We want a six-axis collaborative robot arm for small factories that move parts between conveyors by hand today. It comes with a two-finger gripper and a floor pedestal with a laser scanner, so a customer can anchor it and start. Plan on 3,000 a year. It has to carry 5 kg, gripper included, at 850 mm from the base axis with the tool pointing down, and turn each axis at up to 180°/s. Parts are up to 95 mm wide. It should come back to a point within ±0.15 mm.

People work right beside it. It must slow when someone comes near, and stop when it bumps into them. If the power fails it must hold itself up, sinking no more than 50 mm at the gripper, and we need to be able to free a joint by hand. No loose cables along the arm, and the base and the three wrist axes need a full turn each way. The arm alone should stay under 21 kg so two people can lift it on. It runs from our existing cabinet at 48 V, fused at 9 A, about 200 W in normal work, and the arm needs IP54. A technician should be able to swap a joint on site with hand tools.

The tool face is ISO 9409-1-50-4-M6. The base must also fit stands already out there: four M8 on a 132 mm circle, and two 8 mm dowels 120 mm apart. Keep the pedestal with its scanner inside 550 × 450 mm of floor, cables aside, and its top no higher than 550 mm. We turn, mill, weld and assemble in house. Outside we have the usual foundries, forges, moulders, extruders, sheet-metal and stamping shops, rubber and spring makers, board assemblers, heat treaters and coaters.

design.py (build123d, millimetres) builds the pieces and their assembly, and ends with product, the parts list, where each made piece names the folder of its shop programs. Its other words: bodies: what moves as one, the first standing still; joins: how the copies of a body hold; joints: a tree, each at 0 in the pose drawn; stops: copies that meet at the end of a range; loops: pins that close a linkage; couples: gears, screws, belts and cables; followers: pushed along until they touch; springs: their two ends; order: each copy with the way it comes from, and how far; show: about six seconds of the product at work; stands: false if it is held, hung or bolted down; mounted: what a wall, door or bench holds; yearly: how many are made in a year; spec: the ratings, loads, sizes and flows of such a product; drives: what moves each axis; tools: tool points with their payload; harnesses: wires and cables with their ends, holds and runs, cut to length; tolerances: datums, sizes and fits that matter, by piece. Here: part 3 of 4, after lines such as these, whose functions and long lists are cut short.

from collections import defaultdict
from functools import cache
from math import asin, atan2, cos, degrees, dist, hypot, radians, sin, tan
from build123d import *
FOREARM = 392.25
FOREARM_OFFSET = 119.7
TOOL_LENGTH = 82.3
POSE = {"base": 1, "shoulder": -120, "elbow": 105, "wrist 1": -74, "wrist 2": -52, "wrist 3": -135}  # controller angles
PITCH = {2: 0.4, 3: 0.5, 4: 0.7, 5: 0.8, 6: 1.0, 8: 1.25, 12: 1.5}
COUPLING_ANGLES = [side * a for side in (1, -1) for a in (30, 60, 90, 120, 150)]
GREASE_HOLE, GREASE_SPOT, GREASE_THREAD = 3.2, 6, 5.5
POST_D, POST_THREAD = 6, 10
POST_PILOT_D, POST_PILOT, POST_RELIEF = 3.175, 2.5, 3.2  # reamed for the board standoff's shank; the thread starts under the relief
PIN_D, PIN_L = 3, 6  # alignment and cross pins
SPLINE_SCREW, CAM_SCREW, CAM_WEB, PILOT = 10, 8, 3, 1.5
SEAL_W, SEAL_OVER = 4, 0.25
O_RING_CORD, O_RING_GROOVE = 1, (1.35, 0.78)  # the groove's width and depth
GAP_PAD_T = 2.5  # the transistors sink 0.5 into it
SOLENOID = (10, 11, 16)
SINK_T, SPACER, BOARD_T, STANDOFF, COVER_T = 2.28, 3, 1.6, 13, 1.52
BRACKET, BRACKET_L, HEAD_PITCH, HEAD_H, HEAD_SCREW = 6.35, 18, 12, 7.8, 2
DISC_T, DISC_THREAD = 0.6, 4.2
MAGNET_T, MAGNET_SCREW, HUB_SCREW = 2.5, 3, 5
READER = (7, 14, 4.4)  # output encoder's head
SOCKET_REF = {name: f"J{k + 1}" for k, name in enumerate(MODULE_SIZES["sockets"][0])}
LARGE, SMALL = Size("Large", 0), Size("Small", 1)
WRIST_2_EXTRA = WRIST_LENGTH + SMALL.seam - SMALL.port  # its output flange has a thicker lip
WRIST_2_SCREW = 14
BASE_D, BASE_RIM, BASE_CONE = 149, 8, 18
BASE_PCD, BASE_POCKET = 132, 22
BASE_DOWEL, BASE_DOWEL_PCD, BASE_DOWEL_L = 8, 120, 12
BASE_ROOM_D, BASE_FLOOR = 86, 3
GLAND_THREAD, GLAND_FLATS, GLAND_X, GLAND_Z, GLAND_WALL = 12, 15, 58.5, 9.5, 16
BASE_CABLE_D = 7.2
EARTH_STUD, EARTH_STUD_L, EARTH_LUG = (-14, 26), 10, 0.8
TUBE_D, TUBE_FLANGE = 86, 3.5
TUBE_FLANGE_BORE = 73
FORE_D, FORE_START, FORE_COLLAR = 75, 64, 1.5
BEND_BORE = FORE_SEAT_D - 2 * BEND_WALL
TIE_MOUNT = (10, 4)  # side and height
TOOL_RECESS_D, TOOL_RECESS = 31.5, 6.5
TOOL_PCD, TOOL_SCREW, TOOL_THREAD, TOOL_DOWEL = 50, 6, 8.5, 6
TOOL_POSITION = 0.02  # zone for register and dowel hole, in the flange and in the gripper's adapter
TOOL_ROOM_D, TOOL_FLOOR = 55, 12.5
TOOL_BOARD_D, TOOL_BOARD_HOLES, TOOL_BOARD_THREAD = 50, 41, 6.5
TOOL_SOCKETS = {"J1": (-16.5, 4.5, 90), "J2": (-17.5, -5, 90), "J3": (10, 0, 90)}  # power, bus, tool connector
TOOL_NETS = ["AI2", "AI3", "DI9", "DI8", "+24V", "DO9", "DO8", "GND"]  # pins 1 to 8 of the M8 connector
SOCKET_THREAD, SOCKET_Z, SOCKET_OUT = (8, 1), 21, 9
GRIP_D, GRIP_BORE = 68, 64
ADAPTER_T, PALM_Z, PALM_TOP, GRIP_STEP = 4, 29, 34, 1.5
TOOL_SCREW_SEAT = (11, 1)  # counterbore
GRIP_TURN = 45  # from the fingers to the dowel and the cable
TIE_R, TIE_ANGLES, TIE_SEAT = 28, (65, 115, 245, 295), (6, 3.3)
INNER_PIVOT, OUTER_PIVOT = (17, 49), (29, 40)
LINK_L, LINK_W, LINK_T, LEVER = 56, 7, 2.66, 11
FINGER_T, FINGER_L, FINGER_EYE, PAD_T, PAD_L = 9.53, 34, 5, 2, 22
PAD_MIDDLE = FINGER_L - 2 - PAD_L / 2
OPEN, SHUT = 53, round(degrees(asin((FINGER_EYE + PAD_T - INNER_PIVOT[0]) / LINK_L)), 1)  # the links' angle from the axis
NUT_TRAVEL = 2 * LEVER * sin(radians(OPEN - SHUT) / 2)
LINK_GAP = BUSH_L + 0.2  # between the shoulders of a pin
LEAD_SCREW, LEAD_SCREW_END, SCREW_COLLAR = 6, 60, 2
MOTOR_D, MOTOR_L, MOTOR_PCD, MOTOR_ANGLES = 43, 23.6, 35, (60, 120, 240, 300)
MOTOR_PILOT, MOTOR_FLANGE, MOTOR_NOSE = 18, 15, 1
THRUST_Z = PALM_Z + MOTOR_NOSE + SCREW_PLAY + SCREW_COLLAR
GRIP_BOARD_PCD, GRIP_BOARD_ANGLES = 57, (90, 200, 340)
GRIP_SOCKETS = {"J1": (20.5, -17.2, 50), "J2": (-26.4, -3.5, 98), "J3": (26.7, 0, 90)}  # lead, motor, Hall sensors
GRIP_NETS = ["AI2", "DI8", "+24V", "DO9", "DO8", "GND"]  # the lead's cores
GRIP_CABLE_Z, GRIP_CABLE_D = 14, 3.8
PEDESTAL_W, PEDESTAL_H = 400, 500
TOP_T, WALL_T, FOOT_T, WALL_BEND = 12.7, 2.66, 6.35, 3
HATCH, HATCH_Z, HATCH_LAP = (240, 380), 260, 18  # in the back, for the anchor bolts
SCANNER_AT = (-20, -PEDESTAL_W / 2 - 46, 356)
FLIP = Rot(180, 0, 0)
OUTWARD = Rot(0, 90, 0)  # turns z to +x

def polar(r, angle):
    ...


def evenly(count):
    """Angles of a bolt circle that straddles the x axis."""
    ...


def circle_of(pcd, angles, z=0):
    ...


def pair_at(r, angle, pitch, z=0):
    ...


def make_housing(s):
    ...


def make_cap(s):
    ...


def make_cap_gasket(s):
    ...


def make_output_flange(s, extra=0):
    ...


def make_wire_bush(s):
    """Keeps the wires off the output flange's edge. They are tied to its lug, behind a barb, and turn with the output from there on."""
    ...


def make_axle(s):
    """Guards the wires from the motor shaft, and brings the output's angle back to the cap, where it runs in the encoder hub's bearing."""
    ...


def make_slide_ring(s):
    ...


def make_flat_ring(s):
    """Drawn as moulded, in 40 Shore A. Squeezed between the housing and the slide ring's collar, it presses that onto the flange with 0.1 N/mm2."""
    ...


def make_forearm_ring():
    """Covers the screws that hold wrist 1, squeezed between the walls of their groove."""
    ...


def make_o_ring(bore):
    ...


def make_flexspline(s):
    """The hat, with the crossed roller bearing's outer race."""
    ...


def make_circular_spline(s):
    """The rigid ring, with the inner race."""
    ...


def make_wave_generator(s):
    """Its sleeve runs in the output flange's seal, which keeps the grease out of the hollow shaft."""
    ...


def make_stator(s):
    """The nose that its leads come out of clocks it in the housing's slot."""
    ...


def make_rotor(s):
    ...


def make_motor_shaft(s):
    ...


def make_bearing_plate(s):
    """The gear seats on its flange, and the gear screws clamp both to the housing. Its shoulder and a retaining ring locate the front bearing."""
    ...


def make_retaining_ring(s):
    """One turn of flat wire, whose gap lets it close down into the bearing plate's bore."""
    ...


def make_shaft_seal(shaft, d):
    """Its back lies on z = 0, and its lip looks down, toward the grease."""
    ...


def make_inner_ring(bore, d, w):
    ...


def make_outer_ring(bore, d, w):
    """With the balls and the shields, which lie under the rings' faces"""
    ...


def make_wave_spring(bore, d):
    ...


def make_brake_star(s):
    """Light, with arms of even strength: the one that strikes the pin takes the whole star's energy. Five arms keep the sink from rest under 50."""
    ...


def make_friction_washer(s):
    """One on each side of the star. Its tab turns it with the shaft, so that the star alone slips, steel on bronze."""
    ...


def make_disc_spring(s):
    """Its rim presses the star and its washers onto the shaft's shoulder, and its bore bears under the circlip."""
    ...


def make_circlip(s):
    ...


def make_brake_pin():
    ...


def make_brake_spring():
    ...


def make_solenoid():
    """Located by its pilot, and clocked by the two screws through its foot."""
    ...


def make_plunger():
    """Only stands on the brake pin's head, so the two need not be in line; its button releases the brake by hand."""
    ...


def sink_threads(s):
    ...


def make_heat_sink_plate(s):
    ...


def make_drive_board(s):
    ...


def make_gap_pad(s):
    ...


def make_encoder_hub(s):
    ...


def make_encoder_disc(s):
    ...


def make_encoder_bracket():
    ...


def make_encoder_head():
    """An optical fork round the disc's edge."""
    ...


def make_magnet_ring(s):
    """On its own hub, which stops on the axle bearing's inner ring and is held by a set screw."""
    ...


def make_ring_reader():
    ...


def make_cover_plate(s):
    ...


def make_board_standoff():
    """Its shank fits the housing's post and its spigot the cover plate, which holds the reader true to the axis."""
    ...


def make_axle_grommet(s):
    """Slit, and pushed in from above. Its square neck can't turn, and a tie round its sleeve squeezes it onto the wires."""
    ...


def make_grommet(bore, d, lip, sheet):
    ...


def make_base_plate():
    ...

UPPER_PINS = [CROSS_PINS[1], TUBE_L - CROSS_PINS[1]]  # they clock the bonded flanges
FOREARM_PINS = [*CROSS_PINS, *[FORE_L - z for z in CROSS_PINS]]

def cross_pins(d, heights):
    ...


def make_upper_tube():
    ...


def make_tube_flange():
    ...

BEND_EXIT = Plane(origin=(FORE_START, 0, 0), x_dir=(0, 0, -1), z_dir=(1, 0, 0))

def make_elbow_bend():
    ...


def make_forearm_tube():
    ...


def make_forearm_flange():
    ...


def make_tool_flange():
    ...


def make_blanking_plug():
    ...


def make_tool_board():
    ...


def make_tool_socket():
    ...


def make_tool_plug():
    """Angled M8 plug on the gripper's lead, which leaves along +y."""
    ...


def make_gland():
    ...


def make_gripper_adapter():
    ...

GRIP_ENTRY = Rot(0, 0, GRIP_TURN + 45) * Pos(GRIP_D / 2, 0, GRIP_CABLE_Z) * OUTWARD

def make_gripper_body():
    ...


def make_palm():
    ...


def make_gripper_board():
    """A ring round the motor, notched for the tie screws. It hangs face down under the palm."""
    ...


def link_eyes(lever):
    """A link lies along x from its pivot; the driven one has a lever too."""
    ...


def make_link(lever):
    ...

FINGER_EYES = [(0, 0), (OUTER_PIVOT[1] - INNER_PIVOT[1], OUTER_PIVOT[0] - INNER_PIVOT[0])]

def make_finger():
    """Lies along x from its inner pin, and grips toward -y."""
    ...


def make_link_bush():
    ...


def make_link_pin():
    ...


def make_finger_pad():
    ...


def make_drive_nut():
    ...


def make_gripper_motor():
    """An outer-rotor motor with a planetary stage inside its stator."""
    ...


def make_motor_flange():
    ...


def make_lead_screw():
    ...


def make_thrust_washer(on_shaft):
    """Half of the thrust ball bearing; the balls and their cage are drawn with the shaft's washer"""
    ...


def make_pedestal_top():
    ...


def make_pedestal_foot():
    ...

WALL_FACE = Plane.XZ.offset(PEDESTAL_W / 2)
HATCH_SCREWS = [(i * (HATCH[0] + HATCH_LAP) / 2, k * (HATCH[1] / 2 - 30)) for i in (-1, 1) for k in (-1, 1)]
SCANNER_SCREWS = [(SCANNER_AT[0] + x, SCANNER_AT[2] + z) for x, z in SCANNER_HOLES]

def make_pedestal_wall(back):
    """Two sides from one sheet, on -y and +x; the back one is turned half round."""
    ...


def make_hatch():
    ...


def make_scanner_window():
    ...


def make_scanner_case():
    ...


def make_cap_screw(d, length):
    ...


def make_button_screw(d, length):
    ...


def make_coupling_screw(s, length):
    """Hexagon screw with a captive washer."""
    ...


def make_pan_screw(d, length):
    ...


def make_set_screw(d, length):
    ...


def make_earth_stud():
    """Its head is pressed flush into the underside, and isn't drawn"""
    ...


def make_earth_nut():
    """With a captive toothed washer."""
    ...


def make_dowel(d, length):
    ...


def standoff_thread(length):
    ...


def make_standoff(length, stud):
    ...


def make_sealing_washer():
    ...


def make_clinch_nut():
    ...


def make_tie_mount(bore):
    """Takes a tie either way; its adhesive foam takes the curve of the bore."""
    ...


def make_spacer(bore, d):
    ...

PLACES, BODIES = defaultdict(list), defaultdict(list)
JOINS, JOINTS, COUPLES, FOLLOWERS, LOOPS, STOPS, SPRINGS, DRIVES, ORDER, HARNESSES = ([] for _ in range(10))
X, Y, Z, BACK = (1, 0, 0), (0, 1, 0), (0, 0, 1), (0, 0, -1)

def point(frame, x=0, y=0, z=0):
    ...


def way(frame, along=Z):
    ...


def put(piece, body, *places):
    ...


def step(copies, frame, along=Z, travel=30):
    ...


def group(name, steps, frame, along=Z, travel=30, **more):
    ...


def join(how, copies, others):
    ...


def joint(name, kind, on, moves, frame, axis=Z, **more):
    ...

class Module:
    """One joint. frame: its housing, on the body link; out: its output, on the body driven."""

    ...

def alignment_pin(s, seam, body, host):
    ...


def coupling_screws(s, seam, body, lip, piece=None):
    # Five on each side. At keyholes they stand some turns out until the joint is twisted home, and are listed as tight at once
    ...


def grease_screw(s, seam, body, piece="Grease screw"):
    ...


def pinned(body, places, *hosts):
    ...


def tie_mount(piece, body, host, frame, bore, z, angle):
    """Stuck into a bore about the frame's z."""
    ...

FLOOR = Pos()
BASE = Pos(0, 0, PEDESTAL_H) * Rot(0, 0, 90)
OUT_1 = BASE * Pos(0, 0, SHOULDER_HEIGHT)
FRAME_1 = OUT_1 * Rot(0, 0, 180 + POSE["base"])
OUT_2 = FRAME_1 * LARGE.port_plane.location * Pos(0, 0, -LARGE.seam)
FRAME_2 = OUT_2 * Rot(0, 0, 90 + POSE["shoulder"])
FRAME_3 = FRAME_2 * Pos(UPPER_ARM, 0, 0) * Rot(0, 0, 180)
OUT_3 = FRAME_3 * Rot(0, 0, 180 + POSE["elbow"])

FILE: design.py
BEND = OUT_3 * Pos(0, 0, -FOREARM_OFFSET)
FRAME_4 = BEND * Pos(FOREARM, 0, 0) * Rot(0, 180, 0)
OUT_4 = FRAME_4 * Rot(0, 0, -90 - POSE["wrist 1"])
FRAME_5 = OUT_4 * Pos(0, 0, SMALL.seam) * SMALL.port_plane.location.inverse()
OUT_5 = FRAME_5 * Rot(0, 0, -POSE["wrist 2"])
FRAME_6 = OUT_5 * Pos(0, 0, SMALL.seam - WRIST_2_EXTRA) * SMALL.port_plane.location.inverse()
OUT_6 = FRAME_6 * Rot(0, 0, -POSE["wrist 3"])
TOOL = OUT_6 * Pos(0, 0, -TOOL_LENGTH)
GRIPPER = TOOL * Rot(0, 0, GRIP_TURN) * FLIP
SCANNER = Pos(*SCANNER_AT)


def build_pedestal():
    body, behind = "pedestal", Rot(0, 0, 180)
    foot, top = put("Pedestal foot", body, FLOOR), put("Pedestal top", body, Pos(0, 0, PEDESTAL_H - TOP_T))
    front, back = put("Pedestal front", body, FLOOR), put("Pedestal back", body, behind)
    join("weld", front + back, foot + top)  # MAG seams all round, ground flush; the hatch's opening is brushed free of burrs before the coat
    join("weld", front, back)
    dowels = put("Base dowel", body, *circle_of(BASE_DOWEL_PCD, (0, 180), PEDESTAL_H - BASE_DOWEL_L / 2))
    join("press", dowels, top)
    inside, hatch = WALL_FACE.offset(-WALL_T).location, behind * WALL_FACE.location * Pos(0, HATCH_Z)
    nuts = put("Hatch nut", body, *[hatch * Pos(x, z, -WALL_T) * FLIP for x, z in HATCH_SCREWS])
    join("press", nuts, back)
    ORDER.extend([{"put": foot}, step(front, FLOOR), *group("back wall", [{"put": back}, step(nuts, hatch, BACK)], FLOOR, (-0.7, 0.7, 0)),
                  step(top, FLOOR), step(dowels, FLOOR),
                  step(put("Scanner case", body, SCANNER) + put("Scanner window", body, SCANNER), inside),
                  step(put("Panel screw", body, *[inside * Pos(x, z) * FLIP for x, z in SCANNER_SCREWS]), inside, BACK, PEDESTAL_W + 20),
                  step(put("Hatch", body, hatch), hatch),
                  step(put("Panel screw", body, *[hatch * Pos(x, z, COVER_T) for x, z in HATCH_SCREWS]), hatch)])


def build_arm():
    base = Module("base", LARGE, FRAME_1, OUT_1, "shoulder link", "pedestal", 1)
    shoulder = Module("shoulder", LARGE, FRAME_2, OUT_2, "upper arm", "shoulder link", 1)
    elbow = Module("elbow", LARGE, FRAME_3, OUT_3, "upper arm", "forearm", 1)
    wrist_1 = Module("wrist 1", SMALL, FRAME_4, OUT_4, "forearm", "wrist 1 link", -1)
    wrist_2 = Module("wrist 2", SMALL, FRAME_5, OUT_5, "wrist 1 link", "wrist 2 link", -1, WRIST_2_EXTRA)
    wrist_3 = Module("wrist 3", SMALL, FRAME_6, OUT_6, "wrist 2 link", "tool", -1)

    body = "pedestal"
    plate = put("Base plate", body, BASE)
    stud = put("Earth stud", body, BASE * Pos(*EARTH_STUD))
    join("press", stud, plate)
    gland, nut = put("Gland", body, BASE * Pos(GLAND_X, 0, GLAND_Z) * OUTWARD), put("Earth nut", body, BASE * Pos(*EARTH_STUD, BASE_FLOOR + EARTH_LUG))
    ORDER.extend([*group("base plate", [{"put": plate}, step(stud, BASE, BACK), step(gland, BASE, X), step(nut, BASE)], BASE),  # wired on the bench
                  step(put("Base screw", body, *[BASE * p for p in circle_of(BASE_PCD, evenly(4), BASE_RIM)]), BASE),
                  *alignment_pin(LARGE, base.seam, body, plate), *coupling_screws(LARGE, base.seam, body, LARGE.lip)])
    base.couple("base joint", base.steps + coupling_screws(LARGE, base.port, base.link, LARGE.lip), -1)
    shoulder.couple("shoulder joint", shoulder.steps, -1)

    body = "upper arm"
    tube = put("Upper tube", body, shoulder.port * Pos(0, 0, TUBE_FLANGE))
    steps = [{"put": tube}]
    for end in (shoulder.port, elbow.port):
        flange = put("Tube flange", body, end)
        join("glue", flange, tube)
        pins = [end * Rot(0, 0, 180) * p for p in cross_pins(TUBE_D, [TUBE_FLANGE + UPPER_PINS[0]])]
        mount = tie_mount("Tube tie mount", body, flange, end, TUBE_FLANGE_BORE, 20, 90)
        steps += [step(flange, end, BACK), *pinned(body, pins, tube, flange), step(mount, end, BACK, 40)]
    ORDER.extend(group("upper tube", steps, shoulder.port) + coupling_screws(LARGE, shoulder.port, body, TUBE_FLANGE))
    grease_screw(LARGE, shoulder.port, body)
    ORDER.extend(group("elbow joint", elbow.steps, elbow.port, BACK) + coupling_screws(LARGE, elbow.port, body, TUBE_FLANGE))
    grease_screw(LARGE, elbow.port, body)

    body, start = "forearm", BEND * BEND_EXIT.location
    bend, tube, flange = put("Elbow bend", body, BEND), put("Forearm tube", body, start), put("Forearm flange", body, wrist_1.port)
    join("glue", bend + flange, tube)
    pins = [start * p for p in cross_pins(FORE_D, FOREARM_PINS)]
    near, far = tie_mount("Tie mount", body, bend, start, BEND_BORE, 4, 160), tie_mount("Tie mount", body, flange, wrist_1.port, BEND_BORE, 22, 90)
    elbow.couple("forearm tube", [{"put": bend}, step(near, start), step(tube, start), *group("forearm flange", [{"put": flange}, step(far, wrist_1.port)], start),
                                  *pinned(body, pins[:2], tube, bend), *pinned(body, pins[2:], tube, flange), *alignment_pin(LARGE, elbow.seam, body, bend),
                                  *coupling_screws(LARGE, elbow.seam, body, LARGE.lip)], 1)
    ORDER.extend(group("wrist 1 joint", wrist_1.steps + coupling_screws(SMALL, wrist_1.port, body, SMALL.lip), wrist_1.port, BACK,
                       turn={"at": point(wrist_1.port), "axis": way(wrist_1.port), "angle": SMALL.twist}))
    ORDER.append({"put": put("Forearm ring", body, wrist_1.port), "in_place": "opened"})  # a closed ring, stretched over the flange
    grease_screw(SMALL, wrist_1.port, body)
    wrist_1.couple("wrist 2 joint", wrist_2.steps + coupling_screws(SMALL, wrist_2.port, wrist_2.link, SMALL.lip), 1)
    wrist_2.couple("wrist 3 joint", wrist_3.steps + coupling_screws(SMALL, wrist_3.port, wrist_3.link, SMALL.lip + WRIST_2_EXTRA, "Wrist 2 coupling screw"), 1)

    body, holes = "tool", lambda z: [TOOL * p for p in pair_at(0, 0, TOOL_BOARD_HOLES, z)]
    flange, blank = put("Tool flange", body, TOOL), put("Blanking plug", body, TOOL * Pos(0, 0, TOOL_RECESS))
    join("press", blank, flange)
    wrist_3.couple("tool flange", [{"put": flange}, step(blank, TOOL, BACK), step(put("Tool socket", body, TOOL_SOCKET), TOOL, X),
                                   step(put("Spacer", body, *holes(TOOL_FLOOR)), TOOL),
                                   step(put("Tool board", body, TOOL * Pos(0, 0, TOOL_FLOOR + SPACER)), TOOL),
                                   step(put("Tool board screw", body, *holes(TOOL_FLOOR + SPACER + BOARD_T)), TOOL),
                                   *alignment_pin(SMALL, wrist_3.seam, body, flange), *coupling_screws(SMALL, wrist_3.seam, body, SMALL.lip)], 1, "Tool grease screw")
    modules = [base, shoulder, elbow, wrist_1, wrist_2, wrist_3]
    for module in modules:
        module.close()
    return modules


TOOL_SOCKET = TOOL * Pos(SMALL.port_d / 2, 0, SOCKET_Z) * OUTWARD
TOOL_PLUG = TOOL_SOCKET * Rot(0, 0, -155)


def build_finger(name, frame, palm, steps):
    """A parallelogram of two link pairs. The pins are tight in the links, and turn in bushes in palm and finger."""
    upright = frame * Plane(origin=(0, 0, 0), x_dir=Z, z_dir=Y).location  # x along the gripper, y outward
    inner, outer = (upright * Pos(z, x) * Rot(0, 0, OPEN) for x, z in (INNER_PIVOT, OUTER_PIVOT))
    tip = inner * Pos(LINK_L, 0) * Rot(0, 0, -OPEN)
    finger = put("Finger", name, tip * Pos(0, 0, -FINGER_T / 2))
    pad = put("Finger pad", name, tip * Pos(PAD_MIDDLE, -FINGER_EYE) * Rot(90, 0, 0))
    in_palm, in_finger = put("Link bush", "tool", inner, outer), put("Link bush", name, *[tip * Pos(*eye) for eye in FINGER_EYES])
    join("glue", pad, finger)
    join("press", in_palm, palm)
    join("press", in_finger, finger)
    steps.append(step(in_palm, upright))
    closing = []
    for kind, at, lever in (("Drive link", inner, True), ("Guide link", outer, False)):
        body = f"{name} {kind.lower()}"
        plates = put(kind, body, at * Pos(0, 0, -LINK_GAP / 2 - LINK_T), at * Pos(0, 0, LINK_GAP / 2))
        pins = put("Link pin", body, *[at * Pos(*eye) for eye in link_eyes(lever)])
        join("press", pins, plates)
        joint(body, "hinge", "tool", body, at, range=[SHUT - OPEN, 0])
        steps += group(body, [{"put": plates[:1]}, step(pins, at)], at, BACK, 50)
        closing += plates[1:]
    joint(name, "hinge", name + " drive link", name, tip, range=[0, OPEN - SHUT])
    LOOPS.extend([{"between": [name, name + " guide link"], "at": point(outer, LINK_L), "axis": way(outer)},
                  {"between": ["gripper nut", name + " drive link"], "type": "slot", "along": way(frame, X),
                   "at": point(inner, *link_eyes(True)[2]), "axis": way(inner)}])
    steps += [*group(name, [{"put": finger}, step(in_finger, tip), step(pad, tip, (0, -1, 0))], tip), step(closing, tip, Z, 50)]
    STOPS.append({"joint": name + " guide link", "at": 0, "between": [closing[1], *palm]})
    return pad


def build_gripper():
    """The palm is finished on the bench, with its drive and its pressed linkage, and is then screwed on."""
    body, at = "tool", GRIPPER
    on = lambda places, turn=FLOOR: [at * p * turn for p in places]
    adapter, dowel = put("Gripper adapter", body, at), put("Tool dowel", body, *on(circle_of(TOOL_PCD, [GRIP_TURN], ADAPTER_T - 8)))
    join("press", dowel, adapter)
    ORDER.extend(group("gripper adapter", [{"put": adapter}, step(dowel, at, BACK)], at))
    ORDER.append(step(put("Tool screw", body, *on(circle_of(TOOL_PCD, [a + GRIP_TURN for a in evenly(4)], ADAPTER_T - TOOL_SCREW_SEAT[1]))), at))
    wall = (GRIP_D - GRIP_BORE) / 2
    ORDER.extend([step(put("Gripper body", body, at), at), step(put("Gripper grommet", body, at * GRIP_ENTRY * Pos(0, 0, -wall)), at * GRIP_ENTRY)])
    palm, nut_at, board_z = put("Palm", body, at), at * Pos(0, 0, INNER_PIVOT[1] + NUT_TRAVEL / 2), PALM_Z - SPACER
    motor, flange = put("Gripper motor", body, at * Pos(0, 0, PALM_Z)), put("Gripper motor flange", "gripper screw", at * Pos(0, 0, PALM_Z + MOTOR_NOSE))
    bearing = put("Thrust bearing housing washer", body, at * Pos(0, 0, THRUST_Z)) + put("Thrust bearing shaft washer", "gripper screw", at * Pos(0, 0, THRUST_Z))
    screw, nut = put("Lead screw", "gripper screw", at), put("Drive nut", "gripper nut", nut_at)
    steps = [{"put": palm}, step(bearing, at, BACK), step(screw, at, BACK, 40), step(motor + flange, at, BACK),
             step(put("Motor screw", body, *on(circle_of(MOTOR_PCD, MOTOR_ANGLES, PALM_TOP))), at), step(nut, at)]
    pads = build_finger("right finger", at, palm, steps) + build_finger("left finger", at * Rot(0, 0, 180), palm, steps)
    steps += [step(put("Gripper spacer", body, *on(circle_of(GRIP_BOARD_PCD, GRIP_BOARD_ANGLES, board_z))), at, BACK),
              step(put("Gripper board", body, at * Pos(0, 0, board_z) * FLIP), at, BACK),
              step(put("Gripper board screw", body, *on(circle_of(GRIP_BOARD_PCD, GRIP_BOARD_ANGLES, board_z - BOARD_T), FLIP)), at, BACK)]
    ORDER.extend([*group("palm", steps, at), step(put("Tie screw", body, *on(circle_of(2 * TIE_R, TIE_ANGLES, PALM_TOP - TIE_SEAT[1]))), at, Z, 50)])
    lead = PITCH[LEAD_SCREW]
    shut = round(360 * NUT_TRAVEL / lead)
    joint("grip", "hinge", body, "gripper screw", at * Pos(0, 0, PALM_Z), range=[0, shut])
    joint("gripper nut", "slide", body, "gripper nut", nut_at, range=[-NUT_TRAVEL, 0])
    COUPLES.append({"follows": "gripper nut", "drive": "grip", "ratio": -lead / 360, "between": nut + screw})
    # 1000 N at the nut and 85 to 140 N a finger. The greased screw locks itself; the peak is kept for freeing it.
    DRIVES.append({"joint": "grip", "by": motor + flange, "rated": 0.65, "peak": 1, "speed": 2280})
    STOPS.append({"joint": "grip", "at": shut, "between": pads})
    ORDER.append(step(put("Tool plug", body, TOOL_PLUG), TOOL_PLUG))


build_pedestal()
MODULES = build_arm()
build_gripper()


# ================================================================ wiring
# Rails: 48 V from the control cabinet, by the base cable and on from board to board; no mains comes into the arm. The cabinet, which is left
#   out, has the electronic fuse (9 A without end, 28 A for a second, inside which the controller plans its moves), the braking resistor and
#   the contactor. Each drive board makes 12 V 0.4 A (gate drivers, solenoid) and from that 3.3 V 150 mA (logic, encoders), both by switching
#   converters; the tool board makes 24 V 600 mA and 3.3 V likewise.
# Fuses: up to the elbow each pole has three AWG22 wires on three pins, 12 A in all. The elbow's board feeds the forearm's AWG22 pair from J9
#   through 5 A, and each wrist's board the next AWG26 pair, and at last the tool's 3 A plug, from J1 through 2.5 A; both fuses are time-lag.
#   A fused outlet never takes its board's inlet plug: the elbow's has two pins against six, the wrists' is a JST XA against a Nano-Fit.
# Stops: the scanner's two outputs go to the cabinet's safeguard inputs; the drives then slow the arm and hold it under power. A stop button
#   slows it in the same way, and opens the contactor within 0.6 s. The brake pins thus rise at rest, and meet a running star only on a fault.
#   On each drive board a second processor watches both encoders and the phase currents, and cuts the 12 V of gate drivers and solenoid by itself.
# Earth: the base cable's green-yellow core ends on the stud in the base plate and its screen in the gland; the cabinet earths the 0 V.
#   Pedestal, base, housings and flanges are bonded by their screws and by their mating faces, which are masked for coating.
# Each joint: motor on three half bridges with a shunt each (J5; 12 A at peak torque in the large joints, 3 A in the small), solenoid on a
#   low-side switch (J6), motor encoder (J7), output encoder (J8); the RS-485 pair is twisted from plug to plug, and laid up with the supply.
#   A module is wired and tested on the bench. Its wires are tied at both ends of its axle, 130 and 100 apart, so that a whole turn twists them
#   2770 and 3600 degrees a metre, of the 2990 and 3950 that they bear. They unplug behind its output.
# The plugs go in while a coupling is still open, and are listed after the step that shuts it
# Gripper: its motor and Hall sensors on its own board, fed through the tool connector, whose outputs set width and force and whose inputs
#   report width and grip. Scanner: 24 V by its own cable.
BUS_PAIR = [("BUS_A", "AWG26 flex PTFE white", 0.05), ("BUS_B", "AWG26 flex PTFE black", 0.05)]
COVERS = {"power": {}, "bus": {"cover": "twisted"}}
BASE_CABLE = [[520, -60, 3.5], [430, 20, 40], [330, 90, 290], [210, 130, 512], [135, 150, 530], [65, 152, 528], [12, 125, 516]]
ENCODER_SUPPLY = [("+3V3", "AWG28 flex red", 0.03), ("GND", "AWG28 flex black", 0.03)]


def main_supply(amps):
    # One thick wire a pole wouldn't bear a whole turn each way in an axle
    return [(net, "AWG22 flex PTFE " + colour, round(amps / 3, 2)) for net, colour in (("GND", "black"), ("+48V", "red")) for _ in range(3)]


def fused_supply(gauge, amps, net="FUSED>+48V"):
    return [("GND", f"AWG{gauge} flex PTFE black", amps), (net, f"AWG{gauge} flex PTFE red", amps)]


def points(frame, *places):
    return [point(frame, *p) for p in places]


def wires(cores, start="a", end="b", first=1):
    return [[net, f"{start}.{first + k}", f"{end}.{k + 1}", size, amps] for k, (net, size, amps) in enumerate(cores)]


def harness(name, after, start, end, length, via, cores, **more):
    HARNESSES.append({"name": name, "after": after, "ends": {"a": start, "b": end}, "runs": [{"via": ["a", length, *via, "b"], **more}], "wires": wires(cores)})


def plug(module, socket, **more):
    return {"board": module.board[0], "ref": SOCKET_REF[socket], **more}


def leads(unit, frame, at, out, row, pitch):
    return {"on": unit, "by": "lead", "at": point(frame, *at), "out": way(frame, out), "row": way(frame, row), "pitch": pitch}


def arch(start, end, z):
    """Two points of a bow from one place on the board to another."""
    return [(start[0] + t * (end[0] - start[0]), start[1] + t * (end[1] - start[1]), z) for t in (0.2, 0.8)]

def wire_joint(m, lengths):
    s, after = m.s, f"@{m.name} cover"
    turned_to = lambda angle: m.frame * Rot(0, 0, angle)
    over = lambda socket, z: point(m.frame, *s.sockets[socket][:2], s.board_top + z)
    gauge, amps, pitch, top = ("AWG18 silicone", 8.4, 2.4, 24) if s is LARGE else ("AWG22 silicone", 2.8, 1.7, 15)
    notch = polar(s.wire_r, s.lead_angle)
    harness(f"{m.name} motor", after, leads(m.stator[0], turned_to(s.lead_angle), (s.lead_nose, 0, s.stack[1] + 3), X, Y, pitch), plug(m, "motor"), lengths[0],
            points(m.frame, (*notch, s.deck), (*notch, s.board_top + 6), *arch(notch, s.sockets["motor"], s.board_top + top)),
            [(net, f"{gauge} {colour}", amps) for net, colour in zip("UVW", ("blue", "green", "yellow"))])
    at = turned_to(s.brake_angle)
    harness(f"{m.name} brake", after, leads(m.solenoid[0], at, (s.brake_r, SOLENOID[1] / 2, s.sink_top + 14), Y, X, 1), plug(m, "brake"), lengths[1],
            [over("brake", 11)], [("SAFE_12V", "AWG28 flex red", 0.17), ("BRAKE", "AWG28 flex blue", 0.17)])
    at = turned_to(s.head_angle)
    harness(f"{m.name} encoder", after, leads(m.head[0], at, (s.head_r + 1, 0, s.sink_top + BRACKET + HEAD_H), Z, Y, 1), plug(m, "encoder", keyed="by its reach"), lengths[2],
            points(m.frame, *arch(polar(s.head_r + 1, s.head_angle), s.sockets["encoder"], s.board_top + 15)),
            [*ENCODER_SUPPLY, ("ENC_A", "AWG28 flex yellow", 0.01), ("ENC_B", "AWG28 flex green", 0.01)])
    at = turned_to(s.reader_angle)
    harness(f"{m.name} reader", after, leads(m.reader[0], at, (s.reader_r + READER[0] / 2, 0, s.cover_z - READER[2] / 2), X, Y, 1), plug(m, "reader", keyed="by its reach"),
            lengths[3], [over("reader", 11)] * (s is LARGE), [*ENCODER_SUPPLY, ("CLOCK", "AWG28 flex white", 0.01), ("DATA", "AWG28 flex grey", 0.01)])


def over_the_cover(m, power):
    """The wires are tied in the grommet over the axle; each pair goes on in a bow to its plug."""
    s = m.s
    hold = {"tie": m.grommet[0], "at": point(m.frame, z=s.grip_z), "along": way(m.frame)}
    threaded = {"fitted_in_place": True} if s is SMALL else {}  # the crimped contacts pass the small axle, and then click into their housings
    return hold, [(plug(m, socket, keyed="by its reach", **threaded), points(m.frame, *arch(s.sockets[socket], (0, 0), s.top - (5 if s is SMALL else 7))))
                  for socket in (power, "axle bus")]


def at_the_output(m):
    s = m.s
    return {"tie": m.bush[0], "at": point(m.seam, (s.grommet[0] - s.axle_bore) / 2, 0, -s.spigot - s.tie_drop), "along": way(m.seam)}


def by_the_port(m, after):
    """The plugs come in through the window, and up outside the fence."""
    s, r = m.s, m.s.star_r + 6.5
    return [(plug(m, socket, keyed="by its reach", after=after),
             points(m.frame, *arch(s.sockets[socket], (r, y), s.board_top + high), (r, y, s.sink_z), (r + 1, y, 8)))
            for socket, high, y in (("port power", 21, -1.5), ("port bus", 13, 3))]


def tie(mount, number=1):
    at, copy = PLACES[mount][number - 1], f"{mount}-{number}"
    return {"tie": copy, "at": point(at, z=TIE_MOUNT[1] + 2), "along": way(at, X), "after": copy}


def in_the_tool():
    return [({"board": "Tool board-1", "ref": ref}, points(TOOL, (0, TOOL_SOCKETS[ref][1], z), (7, side * 12, z + 3), (0, side * 18, 26), (-5, side * 9, 25)))
            for ref, side, z in (("J1", 1, 21), ("J2", -1, 20))]


def inline(frame, body, power, places, sign, vias, other, **more):
    """One half of the two plug pairs that lie in a room behind a coupling; its wires leave along sign x."""
    return [({"by": by, "body": body, "at": point(frame, *at), "out": way(frame, (sign, 0, 0)), "row": way(frame, Y), "mates": f"{other} {kind}", **more},
             points(frame, *via)) for kind, by, at, via in zip(COVERS, (power, "JST SM 2"), places, vias)]


IN_THE_BASE = BASE, "pedestal", "Nano-Fit 2x3", [(0, -26, 7.5), (4, 14, 7.5)]
IN_THE_BEND = BEND, "forearm", "Nano-Fit 2", [(28, 8, 0), (28, -8, 0)]


def legs(name, plugs, lengths):
    """The ends and runs from two plugs to the hold of that name."""
    ends = {f"{name} {kind}": end for kind, (end, _) in zip(COVERS, plugs)}
    return ends, [{"via": [end, length, *via, name], **cover} for end, length, (_, via), cover in zip(ends, lengths, plugs, COVERS.values())]


def wire_link(name, after, supply, start, length, end):
    """From the hold a to the hold b; start and end are a hold, its plugs and the lengths to them."""
    (a, first), (b, last) = legs("a", *start[1:]), legs("b", *end[1:])
    HARNESSES.append({"name": name, "after": after, "ends": a | b, "holds": {"a": start[0], "b": end[0]},
                      "runs": [*first, {"via": ["a", length, "b"], "cover": "twisted"}, *last],
                      "wires": wires(supply, "a power", "b power") + wires(BUS_PAIR, "a bus", "b bus")})


def wire_axle(m, supply, plugs, lengths, power="axle power"):
    top, bottom = over_the_cover(m, power), at_the_output(m)
    length = round(dist(top[0]["at"], bottom["at"]) + 1.5)
    wire_link(m.name.capitalize(), m.grommet[0], supply, (*top, (60, 75) if m.s is LARGE else (42, 45)), length, (bottom, plugs, lengths))


def wire_base():
    supply, earth, inward = main_supply(9), [("PE", "AWG18 flex PTFE green-yellow", 0)], way(BASE, (-1, 0, 0))
    ends, runs = legs("a", inline(*IN_THE_BASE, 1, [[], []], "Base.b"), (50, 30))
    colours = [f"{size.split()[-1]} {area} mm2" for cores, area in ((supply, 0.34), (BUS_PAIR, 0.14), (earth, 1)) for _, size, _ in cores]
    HARNESSES.append({
        "name": "Base cable", "after": "Gland-1",
        "ends": {"cabinet": {"by": "open", "at": BASE_CABLE[0], "out": [-0.6, 0.6, 0.5]}, **{name: end | {"fitted_in_place": True} for name, end in ends.items()},
                 "a": {"by": "strip", "at": point(BASE, GLAND_X - 18, 0, GLAND_Z), "along": inward},
                 "earth": {"on": "Earth stud-1", "by": "ring M4", "at": point(BASE, *EARTH_STUD, BASE_FLOOR), "out": way(BASE, X), "row": way(BASE),
                           "fitted_in_place": True}},
        "holds": {"gland": {"by": "Gland-1", "at": point(BASE, GLAND_X + 14, 0, GLAND_Z), "along": inward}},
        "runs": [["cabinet", 900, *BASE_CABLE[1:], "gland"], ["gland", 32, "a"], *runs, ["a", 60, point(BASE, 27, 20, 7), "earth"]],
        "cables": [{"kind": "6x0.34 + 1x1 + 2x0.14 twisted pair screened robot cable", "d": BASE_CABLE_D, "from": "cabinet", "to": "a",
                    "cores": [[net, str(k + 1), str(k + 1), colour, amps] for k, ((net, _, amps), colour) in enumerate(zip(supply + BUS_PAIR + earth, colours))]}],
        "wires": wires(supply, "a", "a power") + wires(BUS_PAIR, "a", "a bus", 7) + wires(earth, "a", "earth", 9)})


def wire_tool():
    colours = ("white", "brown", "green", "yellow", "grey", "pink", "blue", "red")
    cores = [(net, "AWG28 flex " + colour, 0.6 if net in ("+24V", "GND") else 0.05) for net, colour in zip(TOOL_NETS, colours)]
    harness("Tool connector", "Tool board screw-1", leads("Tool socket-1", TOOL_SOCKET, (0, 0, -7), BACK, Y, 0.8), {"board": "Tool board-1", "ref": "J3", "fitted_in_place": True}, 16, [], cores)
    entry, board, used = GRIPPER * GRIP_ENTRY, GRIPPER * FLIP, [TOOL_NETS.index(net) for net in GRIP_NETS]
    HARNESSES.append({
        "name": "Gripper lead", "after": "Gripper grommet-1",
        "ends": {"plug": {"on": "Tool socket-1", "drawn": "Tool plug-1", "by": "M8 8", "at": point(TOOL_PLUG, 0, 11, 14), "out": way(TOOL_PLUG, Y), "after": "Tool plug-1"},
                 "strip": {"by": "strip", "body": "tool", "at": point(entry, z=-6), "along": way(entry, BACK)},
                 "board": {"board": "Gripper board-1", "ref": "J1", "fitted_in_place": True}},
        "holds": {"grommet": {"by": "Gripper grommet-1", "at": point(entry, z=-1), "along": way(entry, BACK)}},
        "runs": [["plug", 75, point(entry, z=20), "grommet", 5, "strip"],
                 ["strip", 33, point(board, *GRIP_SOCKETS["J1"][:2], -13), "board"]],
        "cables": [{"kind": "6x0.08 flexible cable", "d": GRIP_CABLE_D, "from": "plug", "to": "strip",
                    "cores": [[cores[pin][0], str(pin + 1), str(k + 1), colours[pin], cores[pin][2]] for k, pin in enumerate(used)]}],
        "wires": wires([cores[pin] for pin in used], "strip", "board")})
    phases = [(net, "AWG26 flex " + colour, 1.3) for net, colour in zip("UVW", ("blue", "green", "yellow"))]
    sensors = [*ENCODER_SUPPLY, *[("HALL_" + net, "AWG28 flex " + colour, 0.01) for net, colour in zip("UVW", ("blue", "green", "yellow"))]]
    for name, ref, length, cores in (("Gripper motor", "J2", 12, phases), ("Gripper sensors", "J3", 14, sensors)):
        x, y, _ = GRIP_SOCKETS[ref]
        at = board * Rot(0, 0, degrees(atan2(y, x)))
        harness(name, "Gripper board-1", leads("Gripper motor-1", at, (MOTOR_D / 2, 0, MOTOR_L - PALM_Z - 3), X, Y, 1.1), {"board": "Gripper board-1", "ref": ref}, length, [], cores)


def wire_scanner():
    x, y, _ = SCANNER_AT
    HARNESSES.append({
        "name": "Scanner cable",
        "ends": {"scanner": {"on": "Scanner case-1", "by": "lead", "at": point(SCANNER, z=-12), "out": BACK}, "cabinet": {"by": "open", "at": [x + 120, y, 2.7], "out": [-1, 0, 0.1]}},
        "runs": [["scanner", 410, [x, y, 110], [x + 25, y, 35], "cabinet"]],
        "cables": [{"kind": "4x0.25 screened cable", "d": 5.2, "from": "scanner", "to": "cabinet",
                    "cores": [[net, str(k + 1), str(k + 1), colour, 0.2] for k, (net, colour) in
                              enumerate((("SCANNER_24V", "brown"), ("OSSD1", "white"), ("SCANNER_0V", "blue"), ("OSSD2", "black")))]}]})


def wire_arm(base, shoulder, elbow, wrist_1, wrist_2, wrist_3):
    for module in MODULES:
        wire_joint(module, (75, 21, 27, 35) if module.s is LARGE else (54, 29, 27, 13))
    wire_base()
    wire_axle(base, main_supply(9), inline(*IN_THE_BASE, -1, [[(-8, -8, 6), (-24, -16, 7)], [(-8, 5, 6), (-26, 7, 7)]], "Base cable.a", after="@base joint"), (72, 58))
    wire_axle(shoulder, main_supply(7), by_the_port(base, "@shoulder joint"), (85, 72))
    wire_link("Upper arm", "Tube tie mount-2", main_supply(5), (tie("Tube tie mount"), by_the_port(shoulder, "@upper tube"), (125, 110)), 265,
              (tie("Tube tie mount", 2), by_the_port(elbow, "@elbow joint"), (125, 110)))
    wire_axle(elbow, fused_supply(22, 3), inline(*IN_THE_BEND, -1, [[], []], "Forearm.a", after="@forearm tube"), (65, 60), "wrist power")
    wire_link("Forearm", "@forearm flange", fused_supply(22, 3, "+48V"), (tie("Tie mount"), inline(*IN_THE_BEND, 1, [[], []], "Elbow.b"), (50, 45)), 270,
              (tie("Tie mount", 2), by_the_port(wrist_1, "@wrist 1 joint"), (120, 100)))
    for m, following, amps in ((wrist_1, wrist_2, 2.2), (wrist_2, wrist_3, 1.3)):
        wire_axle(m, fused_supply(26, amps), by_the_port(following, f"@{following.name} joint"), (80, 65))
    wire_axle(wrist_3, fused_supply(26, 0.4), in_the_tool(), (65, 65))


wire_arm(*MODULES)
wire_tool()
wire_scanner()

if __name__ == "__main__":
    assembly = Compound(children=[
        *[at * make_housing(LARGE) for at in PLACES["Large housing"]],  # Large housing
        *[at * make_cap(LARGE) for at in PLACES["Large cap"]],  # Large cap
        *[at * make_cap_gasket(LARGE) for at in PLACES["Large cap gasket"]],  # Large cap gasket
        *[at * make_output_flange(LARGE) for at in PLACES["Large output flange"]],  # Large output flange
        *[at * make_axle(LARGE) for at in PLACES["Large axle"]],  # Large axle
        *[at * make_slide_ring(LARGE) for at in PLACES["Large slide ring"]],  # Large slide ring
        *[at * make_flat_ring(LARGE) for at in PLACES["Large flat ring"]],  # Large flat ring
        *[at * make_flexspline(LARGE) for at in PLACES["Large flexspline"]],  # Large flexspline
        *[at * make_circular_spline(LARGE) for at in PLACES["Large circular spline"]],  # Large circular spline
        *[at * make_wave_generator(LARGE) for at in PLACES["Large wave generator"]],  # Large wave generator
        *[at * make_stator(LARGE) for at in PLACES["Large stator"]],  # Large stator
        *[at * make_rotor(LARGE) for at in PLACES["Large rotor"]],  # Large rotor
        *[at * make_motor_shaft(LARGE) for at in PLACES["Large motor shaft"]],  # Large motor shaft
        *[at * make_bearing_plate(LARGE) for at in PLACES["Large bearing plate"]],  # Large bearing plate
        *[at * make_retaining_ring(LARGE) for at in PLACES["Large retaining ring"]],  # Large retaining ring
        *[at * make_shaft_seal(LARGE.front_bearing[0], LARGE.seal_d) for at in PLACES["Large shaft seal"]],  # Large shaft seal
        *[at * make_shaft_seal(LARGE.sleeve[1], LARGE.sleeve_seal_d) for at in PLACES["Large sleeve seal"]],  # Large sleeve seal
        *[at * make_o_ring(LARGE.hat_bore + 1) for at in PLACES["Large hat O-ring"]],  # Large hat O-ring
        *[at * make_o_ring(LARGE.pilot_d) for at in PLACES["Large spline O-ring"]],  # Large spline O-ring
        *[at * make_inner_ring(*LARGE.front_bearing) for at in PLACES["Large front bearing inner ring"]],  # Large front bearing inner ring
        *[at * make_outer_ring(*LARGE.front_bearing) for at in PLACES["Large front bearing outer ring"]],  # Large front bearing outer ring
        *[at * make_inner_ring(*LARGE.rear_bearing) for at in PLACES["Large rear bearing inner ring"]],  # Large rear bearing inner ring
        *[at * make_outer_ring(*LARGE.rear_bearing) for at in PLACES["Large rear bearing outer ring"]],  # Large rear bearing outer ring
        *[at * make_inner_ring(*LARGE.axle_bearing) for at in PLACES["Large axle bearing inner ring"]],  # Large axle bearing inner ring
        *[at * make_outer_ring(*LARGE.axle_bearing) for at in PLACES["Large axle bearing outer ring"]],  # Large axle bearing outer ring
        *[at * make_wave_spring(LARGE.rear_bearing[1] - 4.5, LARGE.rear_bearing[1] - 0.3) for at in PLACES["Large preload spring"]],  # Large preload spring
        *[at * make_disc_spring(LARGE) for at in PLACES["Large disc spring"]],  # Large disc spring
        *[at * make_circlip(LARGE) for at in PLACES["Large circlip"]],  # Large circlip
        *[at * make_friction_washer(LARGE) for at in PLACES["Large friction washer"]],  # Large friction washer
        *[at * make_brake_star(LARGE) for at in PLACES["Large brake star"]],  # Large brake star
        *[at * make_heat_sink_plate(LARGE) for at in PLACES["Large heat-sink plate"]],  # Large heat-sink plate
        *[at * make_gap_pad(LARGE) for at in PLACES["Large gap pad"]],  # Large gap pad
        *[at * make_drive_board(LARGE) for at in PLACES["Large drive board"]],  # Large drive board
        *[at * make_encoder_hub(LARGE) for at in PLACES["Large encoder hub"]],  # Large encoder hub
        *[at * make_encoder_disc(LARGE) for at in PLACES["Large encoder disc"]],  # Large encoder disc
        *[at * make_magnet_ring(LARGE) for at in PLACES["Large magnet ring"]],  # Large magnet ring
        *[at * make_cover_plate(LARGE) for at in PLACES["Large cover plate"]],  # Large cover plate
        *[at * make_axle_grommet(LARGE) for at in PLACES["Large grommet"]],  # Large grommet
        *[at * make_wire_bush(LARGE) for at in PLACES["Large wire bush"]],  # Large wire bush
        *[at * make_standoff(LARGE.cap_standoff, 6) for at in PLACES["Large cap standoff"]],  # Large cap standoff
        *[at * make_cap_screw(LARGE.screw, LARGE.gear_screw) for at in PLACES["Large gear screw"]],  # Large gear screw
        *[at * make_cap_screw(LARGE.cam_screw, CAM_SCREW) for at in PLACES["Large cam screw"]],  # Large cam screw
        *[at * make_cap_screw(LARGE.screw, SPLINE_SCREW) for at in PLACES["Large flange screw"]],  # Large flange screw
        *[at * make_coupling_screw(LARGE, LARGE.coupling_screw) for at in PLACES["Large coupling screw"]],  # Large coupling screw
        *[at * make_housing(SMALL) for at in PLACES["Small housing"]],  # Small housing
        *[at * make_cap(SMALL) for at in PLACES["Small cap"]],  # Small cap
        *[at * make_cap_gasket(SMALL) for at in PLACES["Small cap gasket"]],  # Small cap gasket
        *[at * make_output_flange(SMALL) for at in PLACES["Small output flange"]],  # Small output flange
        *[at * make_axle(SMALL) for at in PLACES["Small axle"]],  # Small axle
        *[at * make_slide_ring(SMALL) for at in PLACES["Small slide ring"]],  # Small slide ring
        *[at * make_flat_ring(SMALL) for at in PLACES["Small flat ring"]],  # Small flat ring
        *[at * make_flexspline(SMALL) for at in PLACES["Small flexspline"]],  # Small flexspline
        *[at * make_circular_spline(SMALL) for at in PLACES["Small circular spline"]],  # Small circular spline
        *[at * make_wave_generator(SMALL) for at in PLACES["Small wave generator"]],  # Small wave generator
        *[at * make_stator(SMALL) for at in PLACES["Small stator"]],  # Small stator
        *[at * make_rotor(SMALL) for at in PLACES["Small rotor"]],  # Small rotor
        *[at * make_motor_shaft(SMALL) for at in PLACES["Small motor shaft"]],  # Small motor shaft
        *[at * make_bearing_plate(SMALL) for at in PLACES["Small bearing plate"]],  # Small bearing plate
        *[at * make_retaining_ring(SMALL) for at in PLACES["Small retaining ring"]],  # Small retaining ring
        *[at * make_shaft_seal(SMALL.front_bearing[0], SMALL.seal_d) for at in PLACES["Small shaft seal"]],  # Small shaft seal
        *[at * make_shaft_seal(SMALL.sleeve[1], SMALL.sleeve_seal_d) for at in PLACES["Small sleeve seal"]],  # Small sleeve seal
        *[at * make_o_ring(SMALL.hat_bore + 1) for at in PLACES["Small hat O-ring"]],  # Small hat O-ring
        *[at * make_o_ring(SMALL.pilot_d) for at in PLACES["Small spline O-ring"]],  # Small spline O-ring
        *[at * make_inner_ring(*SMALL.front_bearing) for at in PLACES["Small front bearing inner ring"]],  # Small front bearing inner ring
        *[at * make_outer_ring(*SMALL.front_bearing) for at in PLACES["Small front bearing outer ring"]],  # Small front bearing outer ring
        *[at * make_inner_ring(*SMALL.rear_bearing) for at in PLACES["Small rear bearing inner ring"]],  # Small rear bearing inner ring
        *[at * make_outer_ring(*SMALL.rear_bearing) for at in PLACES["Small rear bearing outer ring"]],  # Small rear bearing outer ring
        *[at * make_inner_ring(*SMALL.axle_bearing) for at in PLACES["Small axle bearing inner ring"]],  # Small axle bearing inner ring
        *[at * make_outer_ring(*SMALL.axle_bearing) for at in PLACES["Small axle bearing outer ring"]],  # Small axle bearing outer ring
        *[at * make_wave_spring(SMALL.rear_bearing[1] - 4.5, SMALL.rear_bearing[1] - 0.3) for at in PLACES["Small preload spring"]],  # Small preload spring
        *[at * make_disc_spring(SMALL) for at in PLACES["Small disc spring"]],  # Small disc spring
        *[at * make_circlip(SMALL) for at in PLACES["Small circlip"]],  # Small circlip
        *[at * make_friction_washer(SMALL) for at in PLACES["Small friction washer"]],  # Small friction washer
        *[at * make_brake_star(SMALL) for at in PLACES["Small brake star"]],  # Small brake star
        *[at * make_heat_sink_plate(SMALL) for at in PLACES["Small heat-sink plate"]],  # Small heat-sink plate
        *[at * make_gap_pad(SMALL) for at in PLACES["Small gap pad"]],  # Small gap pad
        *[at * make_drive_board(SMALL) for at in PLACES["Small drive board"]],  # Small drive board
        *[at * make_encoder_hub(SMALL) for at in PLACES["Small encoder hub"]],  # Small encoder hub
        *[at * make_encoder_disc(SMALL) for at in PLACES["Small encoder disc"]],  # Small encoder disc
        *[at * make_magnet_ring(SMALL) for at in PLACES["Small magnet ring"]],  # Small magnet ring
        *[at * make_cover_plate(SMALL) for at in PLACES["Small cover plate"]],  # Small cover plate
        *[at * make_axle_grommet(SMALL) for at in PLACES["Small grommet"]],  # Small grommet
        *[at * make_wire_bush(SMALL) for at in PLACES["Small wire bush"]],  # Small wire bush
        *[at * make_standoff(SMALL.cap_standoff, 6) for at in PLACES["Small cap standoff"]],  # Small cap standoff
        *[at * make_cap_screw(SMALL.screw, SMALL.gear_screw) for at in PLACES["Small gear screw"]],  # Small gear screw
        *[at * make_cap_screw(SMALL.cam_screw, CAM_SCREW) for at in PLACES["Small cam screw"]],  # Small cam screw
        *[at * make_cap_screw(SMALL.screw, SPLINE_SCREW) for at in PLACES["Small flange screw"]],  # Small flange screw
        *[at * make_coupling_screw(SMALL, SMALL.coupling_screw) for at in PLACES["Small coupling screw"]],  # Small coupling screw
        *[at * make_output_flange(SMALL, WRIST_2_EXTRA) for at in PLACES["Wrist 2 output flange"]],  # Wrist 2 output flange
        *[at * make_coupling_screw(SMALL, WRIST_2_SCREW) for at in PLACES["Wrist 2 coupling screw"]],  # Wrist 2 coupling screw
        *[at * make_brake_pin() for at in PLACES["Brake pin"]],  # Brake pin
        *[at * make_brake_spring() for at in PLACES["Brake spring"]],  # Brake spring
        *[at * make_solenoid() for at in PLACES["Solenoid"]],  # Solenoid
        *[at * make_plunger() for at in PLACES["Solenoid plunger"]],  # Solenoid plunger
        *[at * make_pan_screw(2, 3) for at in PLACES["Solenoid screw"]],  # Solenoid screw
        *[at * make_encoder_bracket() for at in PLACES["Encoder bracket"]],  # Encoder bracket
        *[at * make_encoder_head() for at in PLACES["Encoder head"]],  # Encoder head
        *[at * make_ring_reader() for at in PLACES["Ring reader"]],  # Ring reader
        *[at * make_spacer(3.2, 5.5) for at in PLACES["Spacer"]],  # Spacer
        *[at * make_board_standoff() for at in PLACES["Board standoff"]],  # Board standoff
        *[at * make_set_screw(3, HUB_SCREW) for at in PLACES["Set screw"]],  # Set screw
        *[at * make_set_screw(2, MAGNET_SCREW) for at in PLACES["Magnet screw"]],  # Magnet screw
        *[at * make_cap_screw(2, 4) for at in PLACES["Encoder screw"]],  # Encoder screw
        *[at * make_cap_screw(HEAD_SCREW, 16) for at in PLACES["Head screw"]],  # Head screw
        *[at * make_button_screw(3, 6) for at in PLACES["Cap screw"]],  # Cap screw
        *[at * make_sealing_washer() for at in PLACES["Sealing washer"]],  # Sealing washer
        *[at * make_tie_mount(BEND_BORE) for at in PLACES["Tie mount"]],  # Tie mount
        *[at * make_tie_mount(TUBE_FLANGE_BORE) for at in PLACES["Tube tie mount"]],  # Tube tie mount
        *[at * make_clinch_nut() for at in PLACES["Hatch nut"]],  # Hatch nut
        *[at * make_button_screw(3, 6) for at in PLACES["Grease screw"]],  # Grease screw
        *[at * make_cap_screw(3, 6) for at in PLACES["Tool grease screw"]],  # Tool grease screw
        *[at * make_dowel(PIN_D, PIN_L) for at in PLACES["Pin"]],  # Pin
        *[at * make_base_plate() for at in PLACES["Base plate"]],  # Base plate
        *[at * make_cap_screw(8, 20) for at in PLACES["Base screw"]],  # Base screw
        *[at * make_dowel(BASE_DOWEL, BASE_DOWEL_L) for at in PLACES["Base dowel"]],  # Base dowel
        *[at * make_gland() for at in PLACES["Gland"]],  # Gland
        *[at * make_earth_stud() for at in PLACES["Earth stud"]],  # Earth stud
        *[at * make_earth_nut() for at in PLACES["Earth nut"]],  # Earth nut
        *[at * make_upper_tube() for at in PLACES["Upper tube"]],  # Upper tube
        *[at * make_tube_flange() for at in PLACES["Tube flange"]],  # Tube flange
        *[at * make_elbow_bend() for at in PLACES["Elbow bend"]],  # Elbow bend
        *[at * make_forearm_tube() for at in PLACES["Forearm tube"]],  # Forearm tube
        *[at * make_forearm_flange() for at in PLACES["Forearm flange"]],  # Forearm flange
        *[at * make_forearm_ring() for at in PLACES["Forearm ring"]],  # Forearm ring
        *[at * make_tool_flange() for at in PLACES["Tool flange"]],  # Tool flange
        *[at * make_blanking_plug() for at in PLACES["Blanking plug"]],  # Blanking plug
        *[at * make_tool_board() for at in PLACES["Tool board"]],  # Tool board
        *[at * make_cap_screw(3, 10) for at in PLACES["Tool board screw"]],  # Tool board screw
        *[at * make_tool_socket() for at in PLACES["Tool socket"]],  # Tool socket
        *[at * make_tool_plug() for at in PLACES["Tool plug"]],  # Tool plug
        *[at * make_dowel(TOOL_DOWEL, 8) for at in PLACES["Tool dowel"]],  # Tool dowel
        *[at * make_button_screw(TOOL_SCREW, 10) for at in PLACES["Tool screw"]],  # Tool screw
        *[at * make_gripper_adapter() for at in PLACES["Gripper adapter"]],  # Gripper adapter
        *[at * make_gripper_body() for at in PLACES["Gripper body"]],  # Gripper body
        *[at * make_grommet(GRIP_CABLE_D, 6, 8, (GRIP_D - GRIP_BORE) / 2) for at in PLACES["Gripper grommet"]],  # Gripper grommet
        *[at * make_palm() for at in PLACES["Palm"]],  # Palm
        *[at * make_gripper_motor() for at in PLACES["Gripper motor"]],  # Gripper motor
        *[at * make_motor_flange() for at in PLACES["Gripper motor flange"]],  # Gripper motor flange
        *[at * make_thrust_washer(True) for at in PLACES["Thrust bearing shaft washer"]],  # Thrust bearing shaft washer
        *[at * make_thrust_washer(False) for at in PLACES["Thrust bearing housing washer"]],  # Thrust bearing housing washer
        *[at * make_lead_screw() for at in PLACES["Lead screw"]],  # Lead screw
        *[at * make_drive_nut() for at in PLACES["Drive nut"]],  # Drive nut
        *[at * make_gripper_board() for at in PLACES["Gripper board"]],  # Gripper board
        *[at * make_spacer(2.2, 4) for at in PLACES["Gripper spacer"]],  # Gripper spacer
        *[at * make_cap_screw(2, 8) for at in PLACES["Gripper board screw"]],  # Gripper board screw
        *[at * make_button_screw(3, 8) for at in PLACES["Motor screw"]],  # Motor screw
        *[at * make_cap_screw(3, 30) for at in PLACES["Tie screw"]],  # Tie screw
        *[at * make_link(True) for at in PLACES["Drive link"]],  # Drive link
        *[at * make_link(False) for at in PLACES["Guide link"]],  # Guide link
        *[at * make_link_pin() for at in PLACES["Link pin"]],  # Link pin
        *[at * make_link_bush() for at in PLACES["Link bush"]],  # Link bush
        *[at * make_finger() for at in PLACES["Finger"]],  # Finger
        *[at * make_finger_pad() for at in PLACES["Finger pad"]],  # Finger pad
        *[at * make_pedestal_foot() for at in PLACES["Pedestal foot"]],  # Pedestal foot
        *[at * make_pedestal_wall(False) for at in PLACES["Pedestal front"]],  # Pedestal front
        *[at * make_pedestal_wall(True) for at in PLACES["Pedestal back"]],  # Pedestal back
        *[at * make_pedestal_top() for at in PLACES["Pedestal top"]],  # Pedestal top
        *[at * make_hatch() for at in PLACES["Hatch"]],  # Hatch
        *[at * make_button_screw(4, 8) for at in PLACES["Panel screw"]],  # Panel screw
        *[at * make_scanner_case() for at in PLACES["Scanner case"]],  # Scanner case
        *[at * make_scanner_window() for at in PLACES["Scanner window"]],  # Scanner window
    ])


# ================================================================ pieces
ALUMINIUM, ALLOY, SHEET, CASTING, STEEL = "aluminium 6061-T6", "aluminium 7075-T6", "aluminium 5052-H32", "aluminium A380", "mild steel S235"
LINK_STEEL, SHAFT_STEEL, PIN_STEEL, BRONZE, BRASS = "structural steel S355", "alloy steel 42CrMo4", "bolt steel 23MnB4", "phosphor bronze", "brass C360"
GREY, BLUE, DARK, BLACK, BRIGHT = "#67686b paint", "#7fb2dc plastic", "#38383a paint", "#1d1d1f anodised", "aluminium"


def made(name, material, finish, *threads):
    piece = {"folder": name.lower().replace(" ", "_").replace("-", "_"), "material": material, "finish": finish}
    return {name: {**piece, "threads": sum(threads, [])} if threads else piece}


def bought(name, what, finish=None, grams=None, *threads, **more):
    given = {"bought": what, "finish": finish, "grams": grams, "threads": sum(threads, []), **more}
    return {name: {key: value for key, value in given.items() if value}}


def threads(d, depth, places, male=False, pitch=None):
    return [{"male": male, "d": d, "pitch": pitch or PITCH[d], "from": point(p), "to": point(p, z=-depth)} for p in places]


def from_below(places):
    return [p * FLIP for p in places]


def socket_threads(s, seam):
    return threads(s.screw, s.coupling_thread, [seam * p for p in circle_of(s.coupling_pcd, COUPLING_ANGLES, -s.spigot)])


def grease_threads(s, seam):
    return threads(3, GREASE_THREAD, [Pos(s.spigot_d / 2, 0, seam - s.spigot / 2) * OUTWARD])


def hex_screw(name, s, length):
    return bought(name, f"hexagon screw with captive washer M{s.screw}x{length}, DIN 6900", "zinc steel", None,
                  threads(s.screw, length - s.washer, [FLOOR], True), material="steel")


def standoff(name, length, stud):
    return bought(name, f"hexagon standoff M3 x {length}, stud {stud}", "nickel", None,
                  threads(3, stud, [FLOOR], True), threads(3, standoff_thread(length), [Pos(0, 0, length)]), material="brass")


def dowelled_face(register_d, register_z, dowel_angle, dowel_z):
    """Datum A is the face on z = 0, and B its round register."""
    register, dowel = [register_d / 2, 0, register_z], point(*circle_of(TOOL_PCD, [dowel_angle], dowel_z))
    return {"general": "ISO 2768-mK", "datums": [[0, TOOL_RECESS_D / 2 + 3, 0], register],
            "features": [{"at": register, "position": TOOL_POSITION}, {"at": dowel, "size": "H7", "position": TOOL_POSITION}]}


def module_pieces(s, gear, gear_grams, motor, motor_grams, **bearings):
    n = s.name + " "
    pieces = [
        made(n + "housing", CASTING, GREY, socket_threads(s, s.port_plane.location),
             threads(3, POST_THREAD - POST_RELIEF, circle_of(2 * s.post_r, s.posts, s.sink_z - POST_RELIEF)),
             threads(s.screw, s.gear_thread, from_below(circle_of(s.gear_pcd, s.gear_angles, s.plate_seat)))),
        made(n + "cap", "PC-ABS V0", BLUE),
        made(n + "cap gasket", "foam", "black rubber"),
        made(n + "output flange", ALLOY, BRIGHT, grease_threads(s, s.seam)),
        made(n + "axle", "stainless steel 304", "stainless steel"),
        made(n + "wire bush", "PC-ABS V0", "black plastic"),
        made(n + "grommet", "TPU", "black rubber"),
        made(n + "friction washer", BRONZE, "bronze"),
        made(n + "slide ring", "PTFE", "white plastic"),
        made(n + "flat ring", "rubber NBR", "black rubber"),
        made(n + "motor shaft", SHAFT_STEEL, "steel", threads(s.cam_screw, 6, from_below(circle_of(s.cam_pcd, evenly(4), s.nose)))),
        made(n + "bearing plate", ALUMINIUM, BRIGHT),
        made(n + "brake star", "spring steel", "steel"),
        made(n + "heat-sink plate", SHEET, BRIGHT, threads(HEAD_SCREW, SINK_T, sink_threads(s))),
        made(n + "drive board", "FR4", "green plastic"),
        made(n + "encoder hub", ALUMINIUM, BRIGHT, threads(2, DISC_THREAD, circle_of(s.disc_pcd, evenly(4), s.disc_z)),
             threads(3, (s.hub_d - s.tail_d) / 2, [Pos(s.hub_d / 2, 0, s.set_screw_z) * OUTWARD])),
        made(n + "cover plate", SHEET, BRIGHT),
        bought(n + "flexspline", gear, "steel", gear_grams[0], material="steel"),
        bought(n + "circular spline", gear, "steel", gear_grams[1],
               threads(s.screw, 7.5, from_below(circle_of(s.spline_pcd, evenly(s.spline_screws), s.spline_face))), material="steel"),
        bought(n + "wave generator", gear, "steel", gear_grams[2], material="steel"),
        bought(n + "stator", motor, "copper", motor_grams[0], material="steel"),
        bought(n + "rotor", motor, "blackened steel", motor_grams[1], material="steel"),
        *[bought(f"{n}{end} bearing {side} ring", what, "steel") for end, what in bearings.items() for side in ("inner", "outer")],
        bought(n + "shaft seal", f"radial shaft seal {s.front_bearing[0]}x{s.seal_d}x{SEAL_W}", "black rubber", material="rubber NBR"),
        bought(n + "sleeve seal", f"radial shaft seal {s.sleeve[1]}x{s.sleeve_seal_d}x{SEAL_W}", "black rubber", material="rubber NBR"),
        *[bought(f"{n}{face} O-ring", f"O-ring {bore} x {O_RING_CORD}", "black rubber", material="rubber NBR") for face, bore in (("hat", s.hat_bore + 1), ("spline", s.pilot_d))],
        bought(n + "retaining ring", f"single-turn spiral retaining ring for a bore of {s.front_bearing[1]}", "steel", material="spring steel", flexible=True),
        bought(n + "preload spring", f"wave spring washer for a bore of {s.rear_bearing[1]}, 0.3 thick, 2 high when free", "blackened steel", material="spring steel", flexible=True),
        bought(n + "disc spring", "disc spring {1} x {0} x {2}, {3} high when free, {4} N".format(*s.disc_spring, s.disc_spring_free, s.disc_spring_load),
               "blackened steel", material="spring steel", flexible=True),
        bought(n + "circlip", f"circlip DIN 471 {s.tail_d} x {s.circlip[1]}", "blackened steel", material="spring steel", flexible=True),
        bought(n + "gap pad", f"self-adhesive thermal gap pad {s.pad[2]} x {s.pad[3]} x {GAP_PAD_T}, 5 W/mK", "pink plastic", material="silicone"),
        bought(n + "encoder disc", f"optical code disc {s.disc_d} mm, {s.disc_lines} lines", "chrome", material="stainless steel"),
        bought(n + "magnet ring", f"absolute magnetic encoder ring {s.magnet_d} mm, on a hub of {s.axle_bearing[0]} bore", "blackened steel", None,
               threads(2, (s.magnet_hub_d - s.axle_bearing[0]) / 2, [Pos(s.magnet_hub_d / 2, 0, s.magnet_screw_z) * OUTWARD]), material="steel"),
        standoff(n + "cap standoff", s.cap_standoff, 6),
        bought(n + "gear screw", f"ISO4762 M{s.screw}x{s.gear_screw}"),
        bought(n + "cam screw", f"ISO4762 M{s.cam_screw}x{CAM_SCREW}"),
        bought(n + "flange screw", f"ISO4762 M{s.screw}x{SPLINE_SCREW}"),
        hex_screw(n + "coupling screw", s, s.coupling_screw),
    ]
    return pieces


GEAR = "strain wave reducer, hat type, size {}, 100:1, with crossed roller output bearing and hollow wave generator"
BRAKE_SOLENOID = "push solenoid 12 V 2 W, 0.7 N at 3 mm stroke, foot mount"
